**Background**

Climbers, cavers and rope-access workers go up fixed ropes by standing in a foot loop while a rope clamp holds above them. Many find the clamps with a handle too bulky for the harness. We need a compact rope clamp without a handle: it slides up the rope by hand and locks when it is pulled down.

**Goals**

- Work on ropes of 8 to 13 mm, to EN 567 and EN 12841 type B.
- Go on and off the rope at any point along it, worked by one hand with no more than 20 N, and stay open by itself while the rope is laid in.
- Never let the rope out unless the user opens it on purpose. The user must still be able to ease the grip and step down without opening it fully.
- Take two connectors of 12 mm bar at the lower end, lying flat alongside the body and in line with the load, and one more at the top for hauling.

**Constraints**

- Rated load: one person of 140 kg, with a factor of at least 1.5 against yield. It must also hold 4 kN without breaking.
- Whatever the hand works must stand a thumb's full force of 100 N.
- Closed, with its lower attachment hanging straight: at most 145 mm high and 75 mm wide.
- Mass: at most 150 g.
- It is used wet, muddy and gritty, and is rinsed in water rather than serviced.
- Volume: 8,000 a year.
- The maker is a metalworking shop for climbing hardware. Its press cannot fold high-strength aluminium sheet, and the volume pays for only a few dies. Assembly is by hand at a bench.

The designer's answer:

## What the rope does to the clamp

The 4 kN hold sets the strength; 140 kg is only 1.4 kN. A clamp that locks by itself turns the pull into a squeeze, and that squeeze has to be carried around the open side where the rope goes in. The grip angle therefore decides the body.

| Choice | Option | At the brief's limits | Result |
|---|---|---|---|
| Grip | Smooth cam | With a friction of 0.25 on wet rope and no help from the channel, the squeeze is 4 / 0.25 = 16 kN | Loses: 794 MPa in the body below |
| | Toothed cam at 35° | 4 / tan 35° = 5.7 kN | Chosen |
| Body | Folded 6061-T6, 5 mm | 283 MPa against a yield of 276 | Loses: needs a thicker, heavier wall |
| | Forged and milled 7075-T6, 5 mm | 283 against 500 MPa | Chosen |
| Lower attachment | Hole in the body | Lightest, but connectors stand across the body | Loses |
| | Swinging eye, ring at 90° | Connectors lie flat and follow the load | Chosen |
| Keeping the rope in | Cam spring alone | A snagged rope or a finger can swing the cam open | Loses |
| | Spring with a catch | Opens fully only when the catch is drawn | Chosen |

## One back wall carries the squeeze

The body is a shell with a U-shaped channel on one side and a hood on the other. The hood turns right over, so the cam's axle sits in two walls. The channel is 14 mm wide, and its bottom lies 45 mm from the axle.

The squeeze acts in the middle of the channel, 9.5 mm from the middle of the 5 mm back wall. That gives 5.7 kN × 9.5 mm = 54 N·m. Beside the axle about 50 mm of wall carries it: 54,300 / (50 × 5² / 6) + 5,700 / 250 = 283 MPa. A 4 mm wall would reach about 415 MPa, which leaves little for the edges of the holes. A solid swell, 8.5 mm through its crest, runs from hood to channel and stiffens the wall further.

## A face that grips every rope alike

The cam's face is a logarithmic spiral, so the contact angle stays at 35° from 8 to 13 mm. Twenty-eight teeth, 1.5 mm high, lean 17° downward: they bite when the clamp is pulled down and slip when it is pushed up. Shut, they stand 1 mm from the channel's bottom. A 13 mm rope holds the cam 27° open. Three slots through the face let mud out.

The axle is 6.4 mm thick. The contact force is 4 / sin 35° = 7.0 kN, and the nearer back wall takes 62% of it: 4,320 N / 32.2 mm² = 134 MPa in shear. The cam's long hub fills most of the space between the walls and keeps bending low.

## Opening on purpose, easing by accident

A catch pivots on the cam, and a keeper pin stands in the shell.

- **Safety stop.** At 31° the catch's claw meets the pin. There is then 14.4 mm for the rope, so the teeth can lift off even a 13 mm rope to step down. The way out past the channel's lip is only 5.3 mm.
- **Opening.** A pull on the knob turns the catch 20° clear of the pin, and the same pull swings the cam to 64°.
- **Staying open.** Let go, the claw drops behind the pin and holds the cam at 58°. The rope goes in through 14 mm between cam and lip. A push on the knob frees the cam.

The catch spring reaches about 240 N·mm and the stem pulls 12.1 mm from the pivot: 240 / 12.1 = 20 N. A weaker spring would pull more easily but return the safety catch less surely in mud.

## An eye across the shell

The eye's fork straddles a flat tongue on the shell. Its opening is 25 × 17 mm, which takes two 12 mm bars side by side. The rivet is 5.9 mm thick: 4,000 / (2 × 27.3) = 73 MPa in shear.

## Pieces and how they are made

| Piece | Material | Process | What it asks of the shape |
|---|---|---|---|
| Shell | 7075-T6 | Forged, heat treated, milled, drilled, tumbled, anodised | Parting through mid-channel, 3° draft on the rim, inside radii for a ball mill |
| Eye | 6061-T6 | Forged, heat treated, slot milled, drilled, tumbled, anodised | Parting in the ring's plane, 3° draft, round edges |
| Cam | 420 stainless, 50 HRC | Lost-wax cast, bored, hardened, passivated | Teeth that leave one slide of the wax die |
| Catch | 420 stainless, 50 HRC | Stamped, bent, hardened, passivated | Bend radius of 1.5 thicknesses |
| Axle, eye rivet, catch rivet | Cold-drawn 304 | Turned, tail spun over | A shoulder, so that the joint stays free |
| Keeper pin, knob | Cold-drawn 304 | Turned, end peened | A collar to peen against |
| Two springs | 301 spring wire | Coiled | Coil clear of its hub when wound up |

Forging gets round the press's limit on strong sheet. The tooling comes to two forging dies, a wax die for the cam and a stamping tool for the catch. Whether 8,000 a year pays for these four isn't shown; the shop has to price them first. The springs are wound to our drawing. No bearings or seals are bought: plain open pivots can be rinsed.

## Building from the cam outward

1. Peen the knob into the catch.
2. Lay the catch on the cam, hook in its spring, pass the catch rivet through and spin its tail.
3. Put the cam spring on the hub.
4. Peen the keeper pin into the shell; the cam would cover it later.
5. Slide the cam up into the hood, which winds its spring, then fit the axle from the back and spin its tail.
6. Fit the eye and its rivet.

## Where it stands against the brief

| Target | Verdict |
|---|---|
| 8 to 13 mm rope | Met for size with the catch flat: 1 mm shut, 14.4 mm at the safety stop. If the catch tips on its rivet, an estimated 13.3 mm, too close to count on |
| EN 567 and EN 12841 grip | To be tested |
| 1.4 kN, factor 1.5 on yield | To be tested. Shell wall 99 MPa of 500; eye at most about 150 of 276; cam estimated at 410 of 1,200 |
| 4 kN without breaking | To be tested. The eye's lower bar sees about 215 to 430 MPa, depending on how stiffly its ends are held. 6061-T6 yields at 276 and breaks at about 310, so the bar may take a set or fail: that stiffness has to be worked out, and the bar deepened if it proves too weak. The cam is estimated at up to 1,170 of 1,200, too near for an estimate: it needs a full stress calculation, and more metal where that shows too little |
| Rope kept in | To be tested with a soft 8 mm rope: the way out is 5.3 mm, so it would have to flatten by a third |
| Grip eased to step down | Met for size only with the catch flat: the teeth clear a 13 mm rope by 1.4 mm. If the catch tips, an estimated 0.3 mm is left, so its 0.4 mm end play must be worked out with the tolerances, and cut if the teeth could still touch; the catch's heel, which needs that play to ride over the fillet at the cam's rim, must then be trimmed to clear it |
| Rope laid in, clamp stays open | Not shown for a 13 mm rope: 14 mm at the lip, but only 13.2 mm between the lip's ear and the hood, and forged rims can vary by more than 0.2 mm. That gap must be widened. Staying open is to be tested, since it depends on how the knob is let go; so is doing it all with one hand |
| 20 N to work it | Missed: an estimated 16 to 21 N to open, 25 N with dry pivots, and up to 27 N to free the open cam. A softer catch spring, wound up further, could still start at 120 N·mm and rise only to about 170: 170 / 12.1 = 14 N. But the cam spring pulls 16 mm from the axle, 240 / 16 = 15 N, so as the hand eases the cam would start to shut before the claw drops. Both springs must be softened together, and how weak the cam's may be and still set the teeth has to be worked out. The claw's inner flank must lean more, which loosens its hold when open; all of this has to be tried dry |
| 100 N on the control | To be tested. The knob's stem and the keeper pin are 3 mm thick: at 2.5 mm, a push on the button's very end could bend the stem, at about 570 MPa, and the pin, at about 510, yield 500. Now the stem sees 570 × (2.5 / 3)³ = 330 MPa and the pin, 2.9 mm where it enters the shell, 510 × (2.5 / 2.9)³ = 327. The stem's peened shank is 3.4 mm, since 100 N × 11.4 mm bends it where it enters the catch: 295 MPa, against 476 at 2.9 mm |
| Connectors | Met below: two 12 mm bars take 24 of the 25 mm. One fits above, but leaves only about 10 mm for a rope in the channel: missed for thicker ropes. The top hole and its ear must move at least 3 mm away from the channel and some 4.5 mm up, along the ear's slanting edge; straight across, the ear would narrow the rope's way in from 13.2 to 10.7 mm. The new way in has to be tried with a 13 mm rope |
| 145 × 75 mm | Met: about 130 × 68 mm, and about 135 mm high once the top hole is raised |
| 150 g | Missed: estimated at 190 g, to be weighed |
| Mud and rinsing | To be tested |

The mass is the price of the 5 mm wall, the solid swell and the steel cam; I keep them for the 4 kN hold. The buyer has to say whether 190 g will do; if not, 40 g must come off where the load is low, since at 4 kN the cam has almost no strength to spare, and the strength be worked out again.

The latch depends on friction. Freeing the open cam is estimated at 6 N oiled and up to 27 N very dry. In dry pivots the opening pull may have to start slightly toward the rope. If the knob is still drawn toward the rope as it is eased, the cam shuts instead of latching.

The model that follows doesn't have the softer springs, the claw's new flank, the raised top hole or the wider gap at the ear yet. These four hold up its release, as do the sums still owed on the eye, the cam and the catch's play, and the price of the dies; the mass waits for the buyer's answer.

design.py (build123d, millimetres) builds the pieces and their assembly, and ends with product, the parts list, where each made piece names the folder of its shop programs. Its other words: bodies: what moves as one, the first standing still; joins: how the copies of a body hold; joints: a tree, each at 0 in the pose drawn; after: joints that move first; holds_by: the pair that keeps a setting, or hand, or load; flexible: thin and springy; stops: copies that meet at the end of a range; springs: their two ends; order: each copy with the way it comes from, and how far; show: about six seconds of the product at work; stands: false if it is held, hung or bolted down; set: formed after fitting; carries: the load of its use; yearly: how many are made in a year; spec: the ratings, loads, sizes and flows of such a product; turn: leaves its place by turning.

FILE: design.py
"""Toothed-cam rope clamp for 8 to 13 mm rope.

Pieces are drawn with Y up the rope and Z toward the back of the shell; Z = 0 is the middle of the rope channel.
Outlines are lists of corners (x, y, radius).
"""
from functools import cache
from math import asin, atan2, cos, degrees, exp, hypot, log, radians, sin, tan

from build123d import *


PLAY, GAP = 0.1, 0.1  # off every shank; between faces that slide

# Shell, about the cam axle: one wall, which turns right over at the channel and at the hood; forged, parted on Z = 0, and milled out
SHEET = 5  # in 7075-T6, for the 4 kN hold test of EN 567
DRAFT = 3  # of the rim and of the hood's side
INSIDE, HOOD_FRONT = 14, 13  # width of the channel; depth of the hood's front wall, which leaves room for the cam spring
BACK = INSIDE / 2 + SHEET
CHANNEL_X, CHANNEL_R = 45, 6.5  # seats a 13 mm rope to EN 567
MOUTH_Y, MOUTH_R, FOOT_Y, FOOT_R = 17.5, 25, -38, 35  # the channel flares at both ends
HOOD_CENTRE, HOOD_ARC, HOOD_R = (54.7, -19.6), 65, 5
EDGE_R = {SHEET: 1.5, 0: 1}  # of the rim, outside and inside
EYE_AT, PIN_AT = (26.5, -58.5), (-0.7, -14.1)
AXLE_D, AXLE_TAIL, EYE_RIVET_D, PIN_D = 6.5, 5.5, 6, 3
SHOULDER_IN = 1.2  # a rivet's shoulder lies so deep in the far wall, clear of the shear plane
AXLE_SHOULDER = BACK + HOOD_FRONT + SHOULDER_IN
SHELL_HOLES = [((0, 0), AXLE_TAIL, BACK + HOOD_FRONT + SHEET), (EYE_AT, EYE_RIVET_D, SHEET), (PIN_AT, PIN_D, SHEET)]  # place, drill, depth
HOOD_ENDS = [(22, 28.5, 60), (4.2, 27.8, 6), (-20, 11, 0), (-20, -1, 0), (-12, -12.3, 9)]
LOWER_BEND = (12.6, -26.7, 28)
CHANNEL_ENDS = [(49, -46.7, 6), (54, -40, 0), (56, 29.6, 0), (42, 30.3, 40)]
BACK_OUTLINE = [*HOOD_ENDS, LOWER_BEND, (17.7, -68, 9.6), (36.5, -68, 9.6), (37, -53.3, 6), *CHANNEL_ENDS]
LIP_X = 34  # edge of the channel's front wall: 5.3 mm from the cam at its safety stop, 14 mm from it latched open
LIP_OUTLINE = [(LIP_X, -54.95, 6), *CHANNEL_ENDS[:3], (32, 30.8, 30), (20, 27.2, 11), (18, 15, 12), (27, 1.8, 8), (LIP_X, 0, 5)]  # a 13 mm rope passes between its ear and the hood
FLAP_R = 8  # corners of the hood's front wall
FLAP_OUTLINE = [(*HOOD_ENDS[0][:2], 0), *HOOD_ENDS[1:], ((HOOD_ENDS[-1][0] + LOWER_BEND[0]) / 2, (HOOD_ENDS[-1][1] + LOWER_BEND[1]) / 2, FLAP_R)]
SKIRT_LEAN, SKIRT_R, SKIRT_Z = 20, 1.8, -9  # the front wall's upper corner is rounded beyond SKIRT_Z
SKIRT = [(-25, 0, 0), (-25, -20, 0), (8.5, -20, 0), (9.3, -5, 4), (24, -2, 10), (45, -2, 0), (45, 0, 0)]  # the hood from the side
TOP_HOLE = [(20.7, 20.4, 4.6), (30, 25.1, 12), (39.4, 25.1, 6.4), (39.4, 9, 8.5), (30, 3.6, 5.7)]  # passes a 13 mm connector
SWELL_H, SWELL_R, SWELL_ENDS = 3.5, 3, (13, 15)  # a solid rib from hood to channel; radii less the wall: along its crest, and where it runs into each
SWELL_FOOT = [(-9, 19), (-6, 10), (2, 6.6), (6.8, 0), (7, -9), (12, -17), (22, -20.8), (40, -23.5), (56, -17), (52, -1), (33, 2), (24, 7), (20, 16), (12.5, 23.5), (0, 26)]
SWELL_CREST = [(-2, 19), (1, 16.5), (9.5, 12), (14.5, 2.5), (15.5, -5), (18, -9), (23, -11.2), (38, -14), (47, -12), (44, -7), (29, -4.5), (21.5, 0), (16, 9), (10.5, 16.5), (2, 20.5)]
SWELL_RISE = [(-0.2, -0.22), (0, -0.07), (0.2, 0.08), (0.4, 0.34), (0.6, 0.66), (0.8, 0.95), (1, 1.15)]  # (share of the flank, share of the height)
DENTS, DENT_Y, DENT_PITCH, DENT_DEPTH, DENT_R, DENT_ARC = 4, 12.8, 12.2, 0.5, 1.5, 14

# Cam, about the axle, shut
CAM_ANGLE, FACE_R, FACE_TOP, FACE_SWEEP = 35, 29.9, 10, 50  # logarithmic spiral
CAM_W, FACE_EDGE, RIM, RIB, CAST_R = 12.4, 1.2, 3.4, 2.8, 0.5  # the face's round edges let it in to 2.5 mm from the channel's bottom
CAM_TOP = FACE_R * sin(radians(FACE_TOP))
WEB_Z, KEEL_Z, PEG_Z = (0, 3.5), -3.5, 5.8  # keel: the rib along the lower edge
HUB_Z, HUB_CHAMFER, SLEEVE_D, SLEEVE_Z, SLEEVE_CHAMFER = 6.3, 1.3, 9, -12.2, 0.5  # the chamfers clear the hood's bends
PAD, PAD_Z = [(1, 4, 1), (15, 4, 1), (7.3, -7.9, 2), (1, -3.4, 1)], INSIDE / 2 - 2 * GAP  # stiffens the neck and runs on the back wall
BITE_R, ROWS, TOOTH, TOOTH_LEAN = 34, 11, (2.2, 0.7, 1.5), 17  # the teeth begin at BITE_R; tooth: root, tip, height
TEETH_Z = [(-3.2, 0, 3.2), (-3.4, 3.4)]  # even and odd rows
MUD_ROWS, MUD_SLOT = (3, 5, 7), (4, 2.4)
CAM_BORE = AXLE_D + PLAY  # with room for the quench
PIVOT, PIVOT_D = (28.8, -5.2), 4
PEG_D, PEG_R, PEG_ANGLE, STOP_D = 3, 10, 243, 4.4
CAM_SAFE, CAM_LATCHED, CAM_OPEN = 31, 58, 64

# Catch, about its pivot with Y along the stem
CATCH_T, CATCH_BEND, CATCH_HOLE, CATCH_TRAVEL = 2, 3, 3, 20
PEG_SLOT_W = PEG_D + 0.8  # only its ends touch the cast peg
PEG_SLOT_ARC = CATCH_TRAVEL - degrees((PEG_SLOT_W - PEG_D - 2 * GAP) / PEG_R)
PEG_SLOT_START = PEG_ANGLE - (CATCH_TRAVEL + PEG_SLOT_ARC) / 2
CATCH_Z = WEB_Z[1] + GAP
STEM_LEAN, STEM_X, STEM_Z, STEM_HOLE = 16, -12.1, -4.9, 3.5
LEG_X, LEG_Z, LEG_HOLE = -7.7, -7.2, 2.5  # the hole in the tab that holds the spring's leg
TAB_Y, TAB_R = -24.2, 3.8
TAB_LEFT, TAB_RIGHT, TAB_END, TAB_ROOT = STEM_X - 4, LEG_X + TAB_R, LEG_Z - TAB_R, TAB_Y + CATCH_T + CATCH_BEND
# The claw's outer foot stops the cam squarely, and reaches further past the pin than peg, slot and pivots stray; above it a bevel rides over the pin; its inner flank holds the cam open, and leans 11 degrees so that a push frees it
CLAW = [(-13.8, -12.6, 1.4), (-19.05, -5.75, 0.7), (-19.28, -10.17, 1.5), (TAB_LEFT, -15.09, 3)]
CATCH_OUTLINE = [(TAB_RIGHT, TAB_ROOT, 0), (TAB_RIGHT, -15.6, 1.5), (0.5, -13, 4), (5.2, 4, 4), (-3.5, 4, 4), (-11.5, -5.5, 4), *CLAW, (TAB_LEFT, TAB_ROOT, 0)]
KNOB_D, KNOB_H, KNOB_EDGE, STEM_D, STEM_LENGTH = 5.5, 3, 0.4, 3, 8.4  # the stem stands a thumb's full force on the button's end
STEM_FILLET = 0.5
STEM_HEAD, COLLAR = (4.7, 0.8, 0.3), (4.5, 2.2)  # collar: diameter, length

# Eye, about its rivet: outline seen along the ring's axis as (y, z, radius), and flank as (half thickness, y)
EYE_LENGTH, EYE_BOSS, EYE_RING, EYE_EDGE, EYE_DRAFT, EYE_SWING = 41.2, 12, 7, 2.2, 3, 2.5
FORK_W, RING_W = 15, 44
EYE_HALF = [(9, FORK_W / 2, 0), (-5.5, FORK_W / 2, 6), (-13, RING_W / 2, 12), (-EYE_LENGTH, RING_W / 2, 18)]
EYE_TAPER = (-7.5, -19.5, 20)  # from, to, blend radius
OPENING, OPENING_Y = (25, 17), -23.5  # takes two connectors
SLOT_W, SLOT_Y = SHEET + 0.4, -10.8
SEAT_D, SEAT_Z = 10.5, 6.5
EYE_TAIL_HOLE = 5  # in the far cheek of the fork
EYE_RANGE = [-93.9, 83.5]  # until the eye meets the shell

# Solid rivets: heads and spun tails as (diameter, height, chamfer), shanks as (diameter, down to); a shoulder keeps each pivot free
AXLE_HEAD, EYE_RIVET_HEAD, PIN_HEAD, PIN_DIMPLE = (8.2, 1.5, 0.6), (9.2, 2, 1), (4.5, 0.8, 0.4), (1.6, 0.2)
AXLE_STEPS, AXLE_SPUN = [(AXLE_D - PLAY, AXLE_SHOULDER), (AXLE_TAIL - PLAY, BACK + HOOD_FRONT + SHEET)], (8, 1.4, 0.6)
EYE_RIVET_STEPS, EYE_RIVET_SPUN = [(EYE_RIVET_D - PLAY, SEAT_Z + SLOT_W / 2 + SHOULDER_IN), (EYE_TAIL_HOLE - PLAY, 2 * SEAT_Z)], (7.4, 1.3, 0.6)
ARBOR_D, ARBOR = 5, 8.1  # the catch rivet carries the catch spring under its head, turns in the cam and is fast in the catch
CATCH_PLAY = 0.4  # end play of the catch on the web, which stays as cast; it also lets the heel ride over the rim's fillet
ARBOR_Z = WEB_Z[0] + GAP - CATCH_PLAY - ARBOR
CATCH_RIVET_HEAD, CATCH_RIVET_SPUN = (8.4, 1, 0.3), (4.2, 0.6, 0.3)
CATCH_RIVET_STEPS = [(ARBOR_D, ARBOR), (PIVOT_D - PLAY, CATCH_Z - ARBOR_Z), (CATCH_HOLE - PLAY, CATCH_Z + CATCH_T - ARBOR_Z)]
PIN_COLLAR, PIN_LENGTH = (4.7, 0.7), 3  # inside the shell
PIN_STEPS = [(PIN_D - PLAY, SHEET), (PIN_COLLAR[0], SHEET + PIN_COLLAR[1]), (PIN_D, SHEET + PIN_LENGTH)]

# Springs: the coil starts at z and angle start and is wound through so many degrees; free is the preload in degrees
CAM_LEG, CATCH_LEG = 62, 40.5  # where the legs that bear on the cam's rib and rim leave their coils
HOOD_LEG, TAB_LEG = 162, 169  # and those that lie in the hood's fold and in the catch's tab
CAM_SPRING = dict(wire=1.3, r=5.7, pitch=1.35, z=-9.3, start=HOOD_LEG, wound=6 * 360 + HOOD_LEG - CAM_LEG, legs=(9, 11), free=55)  # 110 to 240 N mm
CATCH_SPRING = dict(wire=1.4, r=3.5, pitch=1.45, z=LEG_Z, start=TAB_LEG, wound=4 * 360 + TAB_LEG - CATCH_LEG, legs=(25, 12), free=21)  # 120 to 240 N mm


def polar(r, angle, centre=(0, 0)):
    return centre[0] + r * cos(radians(angle)), centre[1] + r * sin(radians(angle))


def between(a, b, share):
    return a[0] + (b[0] - a[0]) * share, a[1] + (b[1] - a[1]) * share


def outline(corners):
    with BuildSketch() as sketch:
        Polygon(*[c[:2] for c in corners], align=None)
        for x, y, r in corners:
            if r:
                fillet(sketch.vertices().sort_by_distance((x, y, 0))[0], r)
    face = sketch.face()
    return face if face.normal_at().Z > 0 else -face


def turned(profile):
    with BuildPart() as part:
        with BuildSketch(Plane.XZ):
            add(outline(profile))
        revolve(axis=Axis.Z)
    return part.part


def drafted(corners, side, angle=DRAFT, start=0):
    """An outline raised toward one die, from the parting or from start; it has its true size at the inside of the wall."""
    with BuildPart() as prism:
        extrude(Pos(0, 0, side * start) * outline(corners), side * 2 * BACK)
        draft(prism.faces().filter_by(Plane.XY, reverse=True), Plane.XY.offset(side * INSIDE / 2), side * angle)
    return prism.part


def slab(wall, front, back, hood_r, channel_r, taper=0):
    """The shell's plan between two depths, rounded along hood and channel, and grown by wall."""
    base, depth = Plane.XY.offset(-front - wall), front + back + 2 * wall
    with BuildPart() as hood:
        side = [(HOOD_ARC + wall - abs(z) * tan(radians(taper)), z, 0) for z in (back + wall, 0, -front - wall)]
        add(Pos(*HOOD_CENTRE) * turned([(0, back + wall, 0), *side, (0, -front - wall, 0)]))
        fillet(hood.faces().filter_by(Plane.XY).edges(), hood_r + wall)
    with BuildPart() as body:
        with BuildSketch(base):
            with BuildLine():
                mouth = CenterArc((CHANNEL_X + MOUTH_R, MOUTH_Y), MOUTH_R - wall, 130, 50)
                foot = CenterArc((CHANNEL_X + FOOT_R, FOOT_Y), FOOT_R - wall, 180, 40)
                Line(mouth @ 1, foot @ 0)
                Polyline(mouth @ 0, (20, 60), (-30, 60), (-30, -100), (20, -100), foot @ 1)
            make_face()
        extrude(amount=depth, dir=(0, 0, 1))
        fillet([e for f in body.faces().filter_by(Plane.XY) for e in f.edges() if e.center().X > CHANNEL_X - 1], channel_r + wall)
        add(hood.part, mode=Mode.INTERSECT)
    return body.part


@cache
def form(wall, taper=0):
    """The room inside the shell, grown by wall."""
    half, open_side = INSIDE / 2, Plane.YZ.offset(LOWER_BEND[0])
    with BuildPart() as body:
        for front, keep in ((half, Keep.TOP), (HOOD_FRONT, Keep.BOTTOM)):
            add(slab(wall, front, half, HOOD_R, CHANNEL_R, taper).split(open_side, keep))
    return body.part


def cut_and_round(body, knife, mode, r):
    """A body cut by another, with the new rim rounded on each side of the parting."""
    with BuildPart() as part:
        add(body)
        add(knife, mode=mode)
    halves = [half for keep in (Keep.TOP, Keep.BOTTOM) for half in split(part.part, Plane.XY, keep, mode=Mode.PRIVATE).solids()]
    return Part() + [half.fillet(r, [e for e in half.edges() if all(b.shell().distance_to(e @ 0.5) < 0.001 for b in (knife, body))]) for half in halves]


@cache
def shell_forging():
    """The shell before channel and hood are milled out."""
    side = Plane((0, 0, 0), x_dir=polar(1, 90 - SKIRT_LEAN), z_dir=polar(1, -SKIRT_LEAN))
    with BuildPart() as body:
        for share, rise in SWELL_RISE:
            with BuildSketch(Plane.XY.offset(BACK + rise * SWELL_H)):
                with BuildLine():
                    Spline([between(a, b, share) for a, b in zip(SWELL_FOOT, SWELL_CREST)], periodic=True)
                make_face()
        loft()
        add(slab(SHEET, 2 * INSIDE, INSIDE / 2 + SWELL_H, *SWELL_ENDS), mode=Mode.INTERSECT)
        fillet([e for f in body.faces().filter_by(GeomType.BSPLINE) for e in f.edges() if e.center().Z > BACK], SWELL_R + SHEET)
        add(form(SHEET, DRAFT))
    with BuildPart() as hood:
        add(drafted(FLAP_OUTLINE, -1))
        with BuildSketch(side):
            add(outline(SKIRT))
        extrude(amount=20, both=True, mode=Mode.INTERSECT)
        fillet(hood.edges().sort_by_distance((*between(*HOOD_ENDS[:2], 0.5), SKIRT[-2][1]))[0], SKIRT_R)
    skirt, flap = hood.part.split(Plane.XY.offset(SKIRT_Z), Keep.BOTH)
    flap = flap.fillet(FLAP_R, flap.edges().sort_by_distance(side.from_local_coords((SKIRT[2][0], -HOOD_FRONT, FLAP_R)))[:1])
    with BuildPart() as limits:
        add([drafted(BACK_OUTLINE, 1), drafted(LIP_OUTLINE, -1), skirt, flap])
        add([drafted(TOP_HOLE, way, -DRAFT, INSIDE / 4) for way in (1, -1)], mode=Mode.SUBTRACT)
    with BuildPart() as dent:
        Torus(DENT_ARC + DENT_R, DENT_R, major_angle=110, rotation=(0, 0, -55), align=None)
    with BuildPart() as shell:
        add(cut_and_round(body.part, limits.part, Mode.INTERSECT, EDGE_R[SHEET]))
        with Locations(*[Location((CHANNEL_X + SHEET - DENT_DEPTH - DENT_ARC, DENT_Y - i * DENT_PITCH, 0), (90, 0, 0)) for i in range(DENTS)]):
            add(dent.part, mode=Mode.SUBTRACT)
    return shell.part


def make_shell():
    r = AXLE_D / 2
    with BuildPart() as shell:
        add(cut_and_round(shell_forging(), form(0), Mode.SUBTRACT, EDGE_R[0]))
        for place, d, depth in SHELL_HOLES:
            with Locations((*place, BACK)):
                Hole(d / 2, depth + 1)
        add(turned([(0, BACK, 0), (r, BACK, 0), (r, BACK - AXLE_SHOULDER, 0), (0, BACK - AXLE_SHOULDER - 0.6 * r, 0)]), mode=Mode.SUBTRACT)
    return shell.part


def face_r(angle):
    return FACE_R * exp(tan(radians(CAM_ANGLE)) * radians(FACE_TOP - angle))


def face_row(i):
    """Place and outward direction of a row of teeth; the rows are evenly spaced along the face."""
    r = BITE_R + (face_r(FACE_TOP - FACE_SWEEP) - BITE_R) * i / (ROWS - 0.4)
    angle = FACE_TOP - degrees(log(r / FACE_R)) / tan(radians(CAM_ANGLE))
    return polar(r, angle), angle + CAM_ANGLE


def spiral(under, past=0):
    return [polar(face_r(a) - under, a) for a in range(FACE_TOP + past, FACE_TOP - FACE_SWEEP - past - 1, -5)]


@cache
def cam_body():
    """The cam without its bores and mud slots."""
    tip = Vector(spiral(0)[-1])
    slope = FACE_TOP - FACE_SWEEP + degrees(asin(CAM_TOP / tip.length))  # of the lower edge
    rib_y = CAM_TOP - RIB / 2
    rib_x = (CAM_SPRING["r"] + (CAM_SPRING["wire"] + RIB) / 2 - rib_y * sin(radians(CAM_LEG))) / cos(radians(CAM_LEG))  # the spring's leg lies on the rib's nose
    pin_end = degrees(atan2(PIN_AT[1], PIN_AT[0])) + CAM_OPEN
    stop = polar((PIN_D + STOP_D) / 2, pin_end + 90, polar(hypot(*PIN_AT), pin_end))
    with BuildPart() as plan:
        with BuildSketch():
            with BuildLine():
                Spline(spiral(0))
                Line(tip, polar(CAM_TOP, slope - 90))
                ThreePointArc(polar(CAM_TOP, slope - 90), (-CAM_TOP, 0), (0, CAM_TOP))
                Line((0, CAM_TOP), spiral(0)[0])
            make_face()
        extrude(amount=CAM_W / 2, both=True)
        fillet(plan.faces().filter_by(GeomType.EXTRUSION).edges(), FACE_EDGE)
    with BuildPart() as cam:
        with BuildSketch(Plane.XY.offset(WEB_Z[0])):
            Rectangle(140, 100)
        extrude(amount=WEB_Z[1] - WEB_Z[0])
        with BuildSketch():  # rim and top rib
            with BuildLine():
                inner = Spline(spiral(RIM, 10))
                Polyline(inner @ 0, (60, 20), (60, -47), inner @ 1)
            make_face()
            with Locations((rib_x + 15, rib_y)):
                SlotCenterToCenter(30, RIB)
        extrude(amount=CAM_W / 2, both=True)
        with BuildSketch():
            with Locations(polar(35, slope, polar(CAM_TOP - RIB / 2, slope - 90))):
                SlotCenterToCenter(50, RIB, rotation=slope)
        extrude(amount=KEEL_Z)
        with BuildSketch():  # the stop for the keeper pin
            with Locations((stop[0], (stop[1] + rib_y - 1) / 2)):
                SlotCenterToCenter(rib_y - 1 - stop[1], STOP_D, rotation=90)
        extrude(amount=PEG_Z)
        extrude(outline(PAD), PAD_Z)
        fillet([e for z in WEB_Z for e in cam.edges().filter_by(Plane.XY).filter_by_position(Axis.Z, z - GAP, z + GAP) if e.length < 90], CAST_R)  # the feet of all these
        with BuildSketch(), Locations(polar(PEG_R, PEG_ANGLE - STEM_LEAN, PIVOT)):  # the peg that stops the catch
            Circle(PEG_D / 2)
        extrude(amount=PEG_Z)
        add(plan.part, mode=Mode.INTERSECT)
        extrude(outline(PAD), PAD_Z)  # the pad stands proud of the rim
        r, e = SLEEVE_D / 2, SLEEVE_CHAMFER
        add(turned([(0, HUB_Z, 0), (CAM_TOP - HUB_CHAMFER, HUB_Z, 0), (CAM_TOP, HUB_Z - HUB_CHAMFER, 0), (CAM_TOP, WEB_Z[0], 0), (r, WEB_Z[0], 0), (r, SLEEVE_Z + e, 0), (r - e, SLEEVE_Z, 0), (0, SLEEVE_Z, 0)]))
        root, point, height = TOOTH
        for i in range(ROWS):
            at, way = face_row(i)
            with Locations(*[Plane((*polar(-0.4, way - TOOTH_LEAN, at), z), z_dir=polar(1, way - TOOTH_LEAN)) for z in TEETH_Z[i % 2]]):
                Cone(root / 2 + 0.2, point / 2, height + 0.4, align=(Align.CENTER, Align.CENTER, Align.MIN))
    return cam.part


def mud_slots():
    with BuildPart() as slots:
        with BuildSketch(*[Plane(face_row(i)[0], x_dir=(0, 0, 1), z_dir=(1, 0, 0)).offset(2) for i in MUD_ROWS]):
            SlotOverall(*MUD_SLOT)
        extrude(amount=-RIM - 4)
    return slots.part


def make_cam():
    with BuildPart() as cam:
        add(cam_body())
        add(mud_slots(), mode=Mode.SUBTRACT)
        Hole(CAM_BORE / 2)
        with Locations(PIVOT):
            Hole(PIVOT_D / 2)
    return cam.part

def make_catch():
    bend_z = CATCH_Z - CATCH_BEND
    with BuildPart() as catch:
        with BuildSketch(Plane.XY.offset(CATCH_Z)):
            add(outline(CATCH_OUTLINE))
            Circle(CATCH_HOLE / 2, mode=Mode.SUBTRACT)
            SlotArc(CenterArc((0, 0), PEG_R, PEG_SLOT_START, PEG_SLOT_ARC, mode=Mode.PRIVATE), PEG_SLOT_W, mode=Mode.SUBTRACT)
        extrude(amount=CATCH_T)
        revolve(catch.faces().sort_by(Axis.Y)[0], Axis((0, TAB_ROOT, bend_z), (1, 0, 0)), 90)
        with BuildSketch(Plane.XZ.offset(-TAB_Y)):
            add(outline([(TAB_LEFT, bend_z, 0), (TAB_LEFT, TAB_END, 1.5 * TAB_R), (TAB_RIGHT, TAB_END, TAB_R), (TAB_RIGHT, bend_z, 0)]))
            for place, d in (((STEM_X, STEM_Z), STEM_HOLE), ((LEG_X, LEG_Z), LEG_HOLE)):
                with Locations(place):
                    Circle(d / 2, mode=Mode.SUBTRACT)
        extrude(amount=-CATCH_T)
    return catch.part


@cache
def eye_forging():
    start, end, blend = EYE_TAPER
    with BuildPart() as half:
        with BuildSketch(Plane.YZ):
            add(outline(EYE_HALF + [(y, -z, r) for y, z, r in EYE_HALF[::-1]]))
        extrude(amount=EYE_BOSS / 2 + 1, taper=EYE_DRAFT)
        with BuildSketch(Plane.YZ):
            with Locations((OPENING_Y, 0)):
                SlotOverall(*OPENING, rotation=90)
        extrude(amount=EYE_BOSS / 2 + 1, taper=-EYE_DRAFT, mode=Mode.SUBTRACT)
        with BuildSketch():
            add(outline([(-1, EYE_BOSS / 2, 0), (-1, -50, 0), (EYE_RING / 2, -50, 0), (EYE_RING / 2, end, blend), (EYE_BOSS / 2, start, blend), (EYE_BOSS / 2, EYE_BOSS / 2, EYE_BOSS / 2)]))
        extrude(amount=RING_W, both=True, mode=Mode.INTERSECT)
        flank = [e for f in half.faces() if abs(f.normal_at().Z) < 0.001 and f.normal_at().X > 0.3 for e in f.edges()]
        fillet([e for e in set(flank) if flank.count(e) == 1 and e.center().X > 0.1], EYE_EDGE)
        mirror(about=Plane.YZ)
    return half.part

def make_eye():
    with BuildPart() as eye:
        add(eye_forging())
        with Locations((0, SLOT_Y)):
            Box(2 * EYE_BOSS, 30, SLOT_W, align=(Align.CENTER, Align.MIN, Align.CENTER), mode=Mode.SUBTRACT)
        Hole(EYE_TAIL_HOLE / 2)
        with Locations((0, 0, -SLOT_W / 2 - SHOULDER_IN)):
            Cylinder(EYE_RIVET_D / 2, FORK_W, align=(Align.CENTER, Align.CENTER, Align.MIN), mode=Mode.SUBTRACT)
        with BuildSketch(Plane.XY.offset(SEAT_Z), Plane.YX.offset(SEAT_Z)):
            Circle(SEAT_D / 2)
        extrude(amount=2, mode=Mode.SUBTRACT)
    return eye.part


def head(d, h, edge):
    """Profile of a chamfered head that stands on z = 0, from the axis outward."""
    return [(0, h, 0), (d / 2 - edge, h, 0), (d / 2, h - edge, 0), (d / 2, 0, 0)]


def shank(steps):
    tops = [0, *(depth for _, depth in steps)]
    return [(d / 2, -z, 0) for (d, depth), top in zip(steps, tops) for z in (top, depth)]


def rivet(top, steps, spun):
    """A head on z = 0 over a stepped shank, whose end is spun over."""
    return turned([*head(*top), *shank(steps), *[(r, -steps[-1][1] - z, 0) for r, z, _ in head(*spun)[::-1]]])


def make_axle():
    return rivet(AXLE_HEAD, AXLE_STEPS, AXLE_SPUN)


def make_eye_rivet():
    return rivet(EYE_RIVET_HEAD, EYE_RIVET_STEPS, EYE_RIVET_SPUN)


def make_catch_rivet():
    return rivet(CATCH_RIVET_HEAD, CATCH_RIVET_STEPS, CATCH_RIVET_SPUN)


def make_keeper_pin():
    dimple = [(0, PIN_HEAD[1] - PIN_DIMPLE[1], 0), (PIN_DIMPLE[0] / 2, PIN_HEAD[1], 0)]
    return turned([*dimple, *head(*PIN_HEAD)[1:], *shank(PIN_STEPS), (0, -PIN_STEPS[-1][1], 0)])


def make_knob():
    r, top, e = KNOB_D / 2, -CATCH_T - STEM_LENGTH, KNOB_EDGE
    button = [(r - e, top, 0), (r, top - e, 0), (r, top - KNOB_H + e, 0), (r - e, top - KNOB_H, 0), (0, top - KNOB_H, 0)]
    stem = [(STEM_D / 2, z, STEM_FILLET) for z in (-CATCH_T - COLLAR[1], top)]
    return turned([*head(*STEM_HEAD), *shank([(STEM_HOLE - PLAY, CATCH_T), (COLLAR[0], CATCH_T + COLLAR[1])]), *stem, *button])


def leg_tips(r, pitch, z, start, wound, legs, **_):
    return (*polar(legs[0], start + 90, polar(r, start)), z), (*polar(legs[1], start - wound - 90, polar(r, start - wound)), z + pitch * wound / 360)


def torsion_spring(s):
    """A left-handed coil that rises along Z, with two straight legs."""
    first, last = leg_tips(**s)
    with BuildPart() as spring:
        with BuildLine() as path:
            coil = Helix(s["pitch"], s["pitch"] * s["wound"] / 360, s["r"], lefthand=True, mode=Mode.PRIVATE).moved(Location((0, 0, s["z"]), s["start"]))
            add(coil)
            Line(first, coil @ 0)
            Line(coil @ 1, last)
        with BuildSketch(Plane(first, z_dir=coil @ 0 - Vector(first))):
            Circle(s["wire"] / 2)
        sweep(path=path.wire(), transition=Transition.TRANSFORMED)
    return spring.part


def make_cam_spring():
    return torsion_spring(CAM_SPRING)


def make_catch_spring():
    return torsion_spring(CATCH_SPRING)


RATED, HOLD_TEST, THUMB = 1400, 4000, 100  # newtons: one person of 140 kg to EN 12841; the test of EN 567; a thumb's full force

# Places in the product
SHELL = Location((0, 0, EYE_LENGTH - EYE_AT[1]), (90, 0, 0))
CATCH = SHELL * Pos(*PIVOT) * Rot(0, 0, -STEM_LEAN)
EYE = SHELL * Pos(*EYE_AT, BACK - SHEET / 2) * Rot(0, 0, EYE_SWING)
STEM_WAY = [-sin(radians(STEM_LEAN)), 0, -cos(radians(STEM_LEAN))]
STEM_ACROSS = [-STEM_WAY[2], 0, STEM_WAY[0]]


def at(place, *point):
    return list((place * Pos(*point)).position)


if __name__ == "__main__":
    assembly = Compound(children=[
        SHELL * make_shell(),  # Shell-1
        SHELL * make_cam(),  # Cam-1
        SHELL * Pos(0, 0, BACK) * make_axle(),  # Axle-1
        SHELL * make_cam_spring(),  # Cam spring-1
        SHELL * Pos(*PIN_AT, BACK) * make_keeper_pin(),  # Keeper pin-1
        CATCH * make_catch(),  # Catch-1
        CATCH * Location((STEM_X, TAB_Y + CATCH_T, STEM_Z), (-90, 0, 0)) * make_knob(),  # Knob-1
        CATCH * make_catch_spring(),  # Catch spring-1
        CATCH * Location((0, 0, ARBOR_Z), (180, 0, 0)) * make_catch_rivet(),  # Catch rivet-1
        EYE * make_eye(),  # Eye-1
        EYE * Pos(0, 0, SEAT_Z) * make_eye_rivet(),  # Eye rivet-1
    ])

product = {
    "name": "Rope clamp",
    "yearly": 8000,
    "pieces": {
        "Shell": {"folder": "shell", "material": "aluminium 7075-T6", "finish": "#523b3f anodised"},
        "Cam": {"folder": "cam", "material": "stainless steel 420", "finish": "stainless steel"},
        "Axle": {"folder": "axle", "material": "stainless steel 304", "finish": "stainless steel", "set": True},  # all pins are of cold-drawn bar, 500 MPa yield
        "Cam spring": {"folder": "cam_spring", "material": "stainless spring steel 301", "finish": "stainless steel", "flexible": True},
        "Keeper pin": {"folder": "keeper_pin", "material": "stainless steel 304", "finish": "stainless steel", "set": True},
        "Catch": {"folder": "catch", "material": "stainless steel 420", "finish": "stainless steel"},
        "Knob": {"folder": "knob", "material": "stainless steel 304", "finish": "stainless steel", "set": True},
        "Catch spring": {"folder": "catch_spring", "material": "stainless spring steel 301", "finish": "stainless steel", "flexible": True},
        "Catch rivet": {"folder": "catch_rivet", "material": "stainless steel 304", "finish": "stainless steel", "set": True},
        "Eye": {"folder": "eye", "material": "aluminium 6061-T6", "finish": "#1c2328 anodised"},
        "Eye rivet": {"folder": "eye_rivet", "material": "stainless steel 304", "finish": "stainless steel", "set": True},
    },
    "bodies": {
        "shell": ["Shell-1", "Axle-1", "Keeper pin-1", "Cam spring-1"],
        "cam": ["Cam-1", "Catch spring-1"],
        "catch": ["Catch-1", "Knob-1", "Catch rivet-1"],
        "eye": ["Eye-1", "Eye rivet-1"],
    },
    "joins": [
        ["Axle-1", "Shell-1", "stake"], ["Keeper pin-1", "Shell-1", "stake"],
        ["Knob-1", "Catch-1", "stake"], ["Catch rivet-1", "Catch-1", "stake"], ["Eye rivet-1", "Eye-1", "stake"],
    ],
    "joints": [
        {"name": "cam", "type": "hinge", "on": "shell", "moves": "cam", "at": at(SHELL, 0, 0, 0), "axis": [0, 1, 0], "range": [0, CAM_OPEN], "after": {"catch": CATCH_TRAVEL}},
        {"name": "catch", "type": "hinge", "on": "cam", "moves": "catch", "at": at(CATCH, 0, 0, sum(WEB_Z) / 2), "axis": [0, -1, 0], "range": [0, CATCH_TRAVEL]},
        {"name": "eye", "type": "hinge", "on": "shell", "moves": "eye", "at": at(EYE, 0, 0, 0), "axis": [0, -1, 0], "range": EYE_RANGE, "holds_by": "load"},
    ],
    "stops": [
        {"joint": "cam", "at": 0, "between": ["Cam-1", "Shell-1"]},
        {"joint": "cam", "at": CAM_OPEN, "between": ["Cam-1", "Keeper pin-1"]},
        *[{"joint": "catch", "at": end, "between": ["Catch-1", "Cam-1"]} for end in (0, CATCH_TRAVEL)],
        *[{"joint": "eye", "at": end, "between": ["Eye-1", "Shell-1"]} for end in EYE_RANGE],
    ],
    "springs": [
        {"copy": "Cam spring-1", "from": ["shell", at(SHELL, *leg_tips(**CAM_SPRING)[0])], "to": ["cam", at(SHELL, *leg_tips(**CAM_SPRING)[1])]},
        {"copy": "Catch spring-1", "from": ["cam", at(CATCH, *leg_tips(**CATCH_SPRING)[1])], "to": ["catch", at(CATCH, *leg_tips(**CATCH_SPRING)[0])]},
    ],
    "order": [
        {"group": "catch", "steps": [{"put": ["Catch-1"]}, {"put": ["Knob-1"], "from": STEM_WAY, "travel": 10}]},
        {"group": "cam", "steps": [
            {"put": ["Cam-1"]},
            {"put": ["@catch"], "from": [0, -1, 0], "travel": 20},
            {"put": ["Catch spring-1"], "turn": {"at": at(CATCH, LEG_X, TAB_Y + CATCH_T / 2, LEG_Z), "axis": STEM_ACROSS, "angle": -22}, "from": [0.4, 0.4, 0.8], "travel": 30},  # hooked into the tab and swung down
            {"put": ["Catch rivet-1"], "from": [0, 1, 0], "travel": 18},
            {"put": ["Cam spring-1"], "from": [0, 1, 0], "travel": 15},
        ]},
        {"put": ["Shell-1"]},
        {"put": ["Keeper pin-1"], "path": [[0, 8, 0], [-6, 0, -20]]},
        {"put": ["@cam"], "turn": {"at": at(SHELL, 0, 0, 0), "axis": [0, 1, 0], "angle": CAM_SAFE - 1}, "path": [[7, 0, 0], [0, 0, -80]]},  # the spring's leg winds up as it slides along the hood
        {"put": ["Axle-1"], "from": [0, -1, 0], "travel": 36},
        {"put": ["Eye-1"], "from": [0, 0, -1], "travel": 20},
        {"put": ["Eye rivet-1"], "from": [0, -1, 0], "travel": 20},
    ],
    "show": [
        {"move": {"cam": CAM_SAFE - 1, "eye": -40}, "seconds": 0.8},  # a rope swings the cam down as far as the catch allows
        {"move": {"catch": CATCH_TRAVEL, "eye": 0}, "seconds": 0.7},
        {"move": {"cam": CAM_OPEN}, "seconds": 0.8},
        {"move": {"catch": 0}, "seconds": 0.5},
        {"move": {"cam": CAM_LATCHED}, "seconds": 0.5},  # latched open
        {"move": {"eye": 60}, "seconds": 1},
        {"move": {"catch": CATCH_TRAVEL, "eye": 0}, "seconds": 0.7},
        {"move": {"cam": 0}, "seconds": 0.6},
        {"move": {"catch": 0}, "seconds": 0.4},
    ],
    "stands": False,
    "carries": [{"on": ["Eye-1"], "newtons": RATED}],
    "spec": {
        "size": [68, None, 130],
        "grams": 150,
        "loads": [
            {"on": "Eye-1", "newtons": HOLD_TEST, "way": [0, 0, -1], "at": at(EYE, 0, OPENING_Y - OPENING[1] / 2, 0)},
            # the cam takes the whole load, with no help from friction in the channel
            {"on": "Cam-1", "newtons": HOLD_TEST / sin(radians(CAM_ANGLE)), "way": [-cos(radians(CAM_ANGLE)), 0, sin(radians(CAM_ANGLE))], "at": at(SHELL, *polar(face_r(-CAM_ANGLE), -CAM_ANGLE), 0)},
            {"on": "Knob-1", "newtons": THUMB, "way": [1, 0, 0], "at": at(CATCH, STEM_X, TAB_Y - STEM_LENGTH - KNOB_H / 2, STEM_Z)},
        ],
    },
}
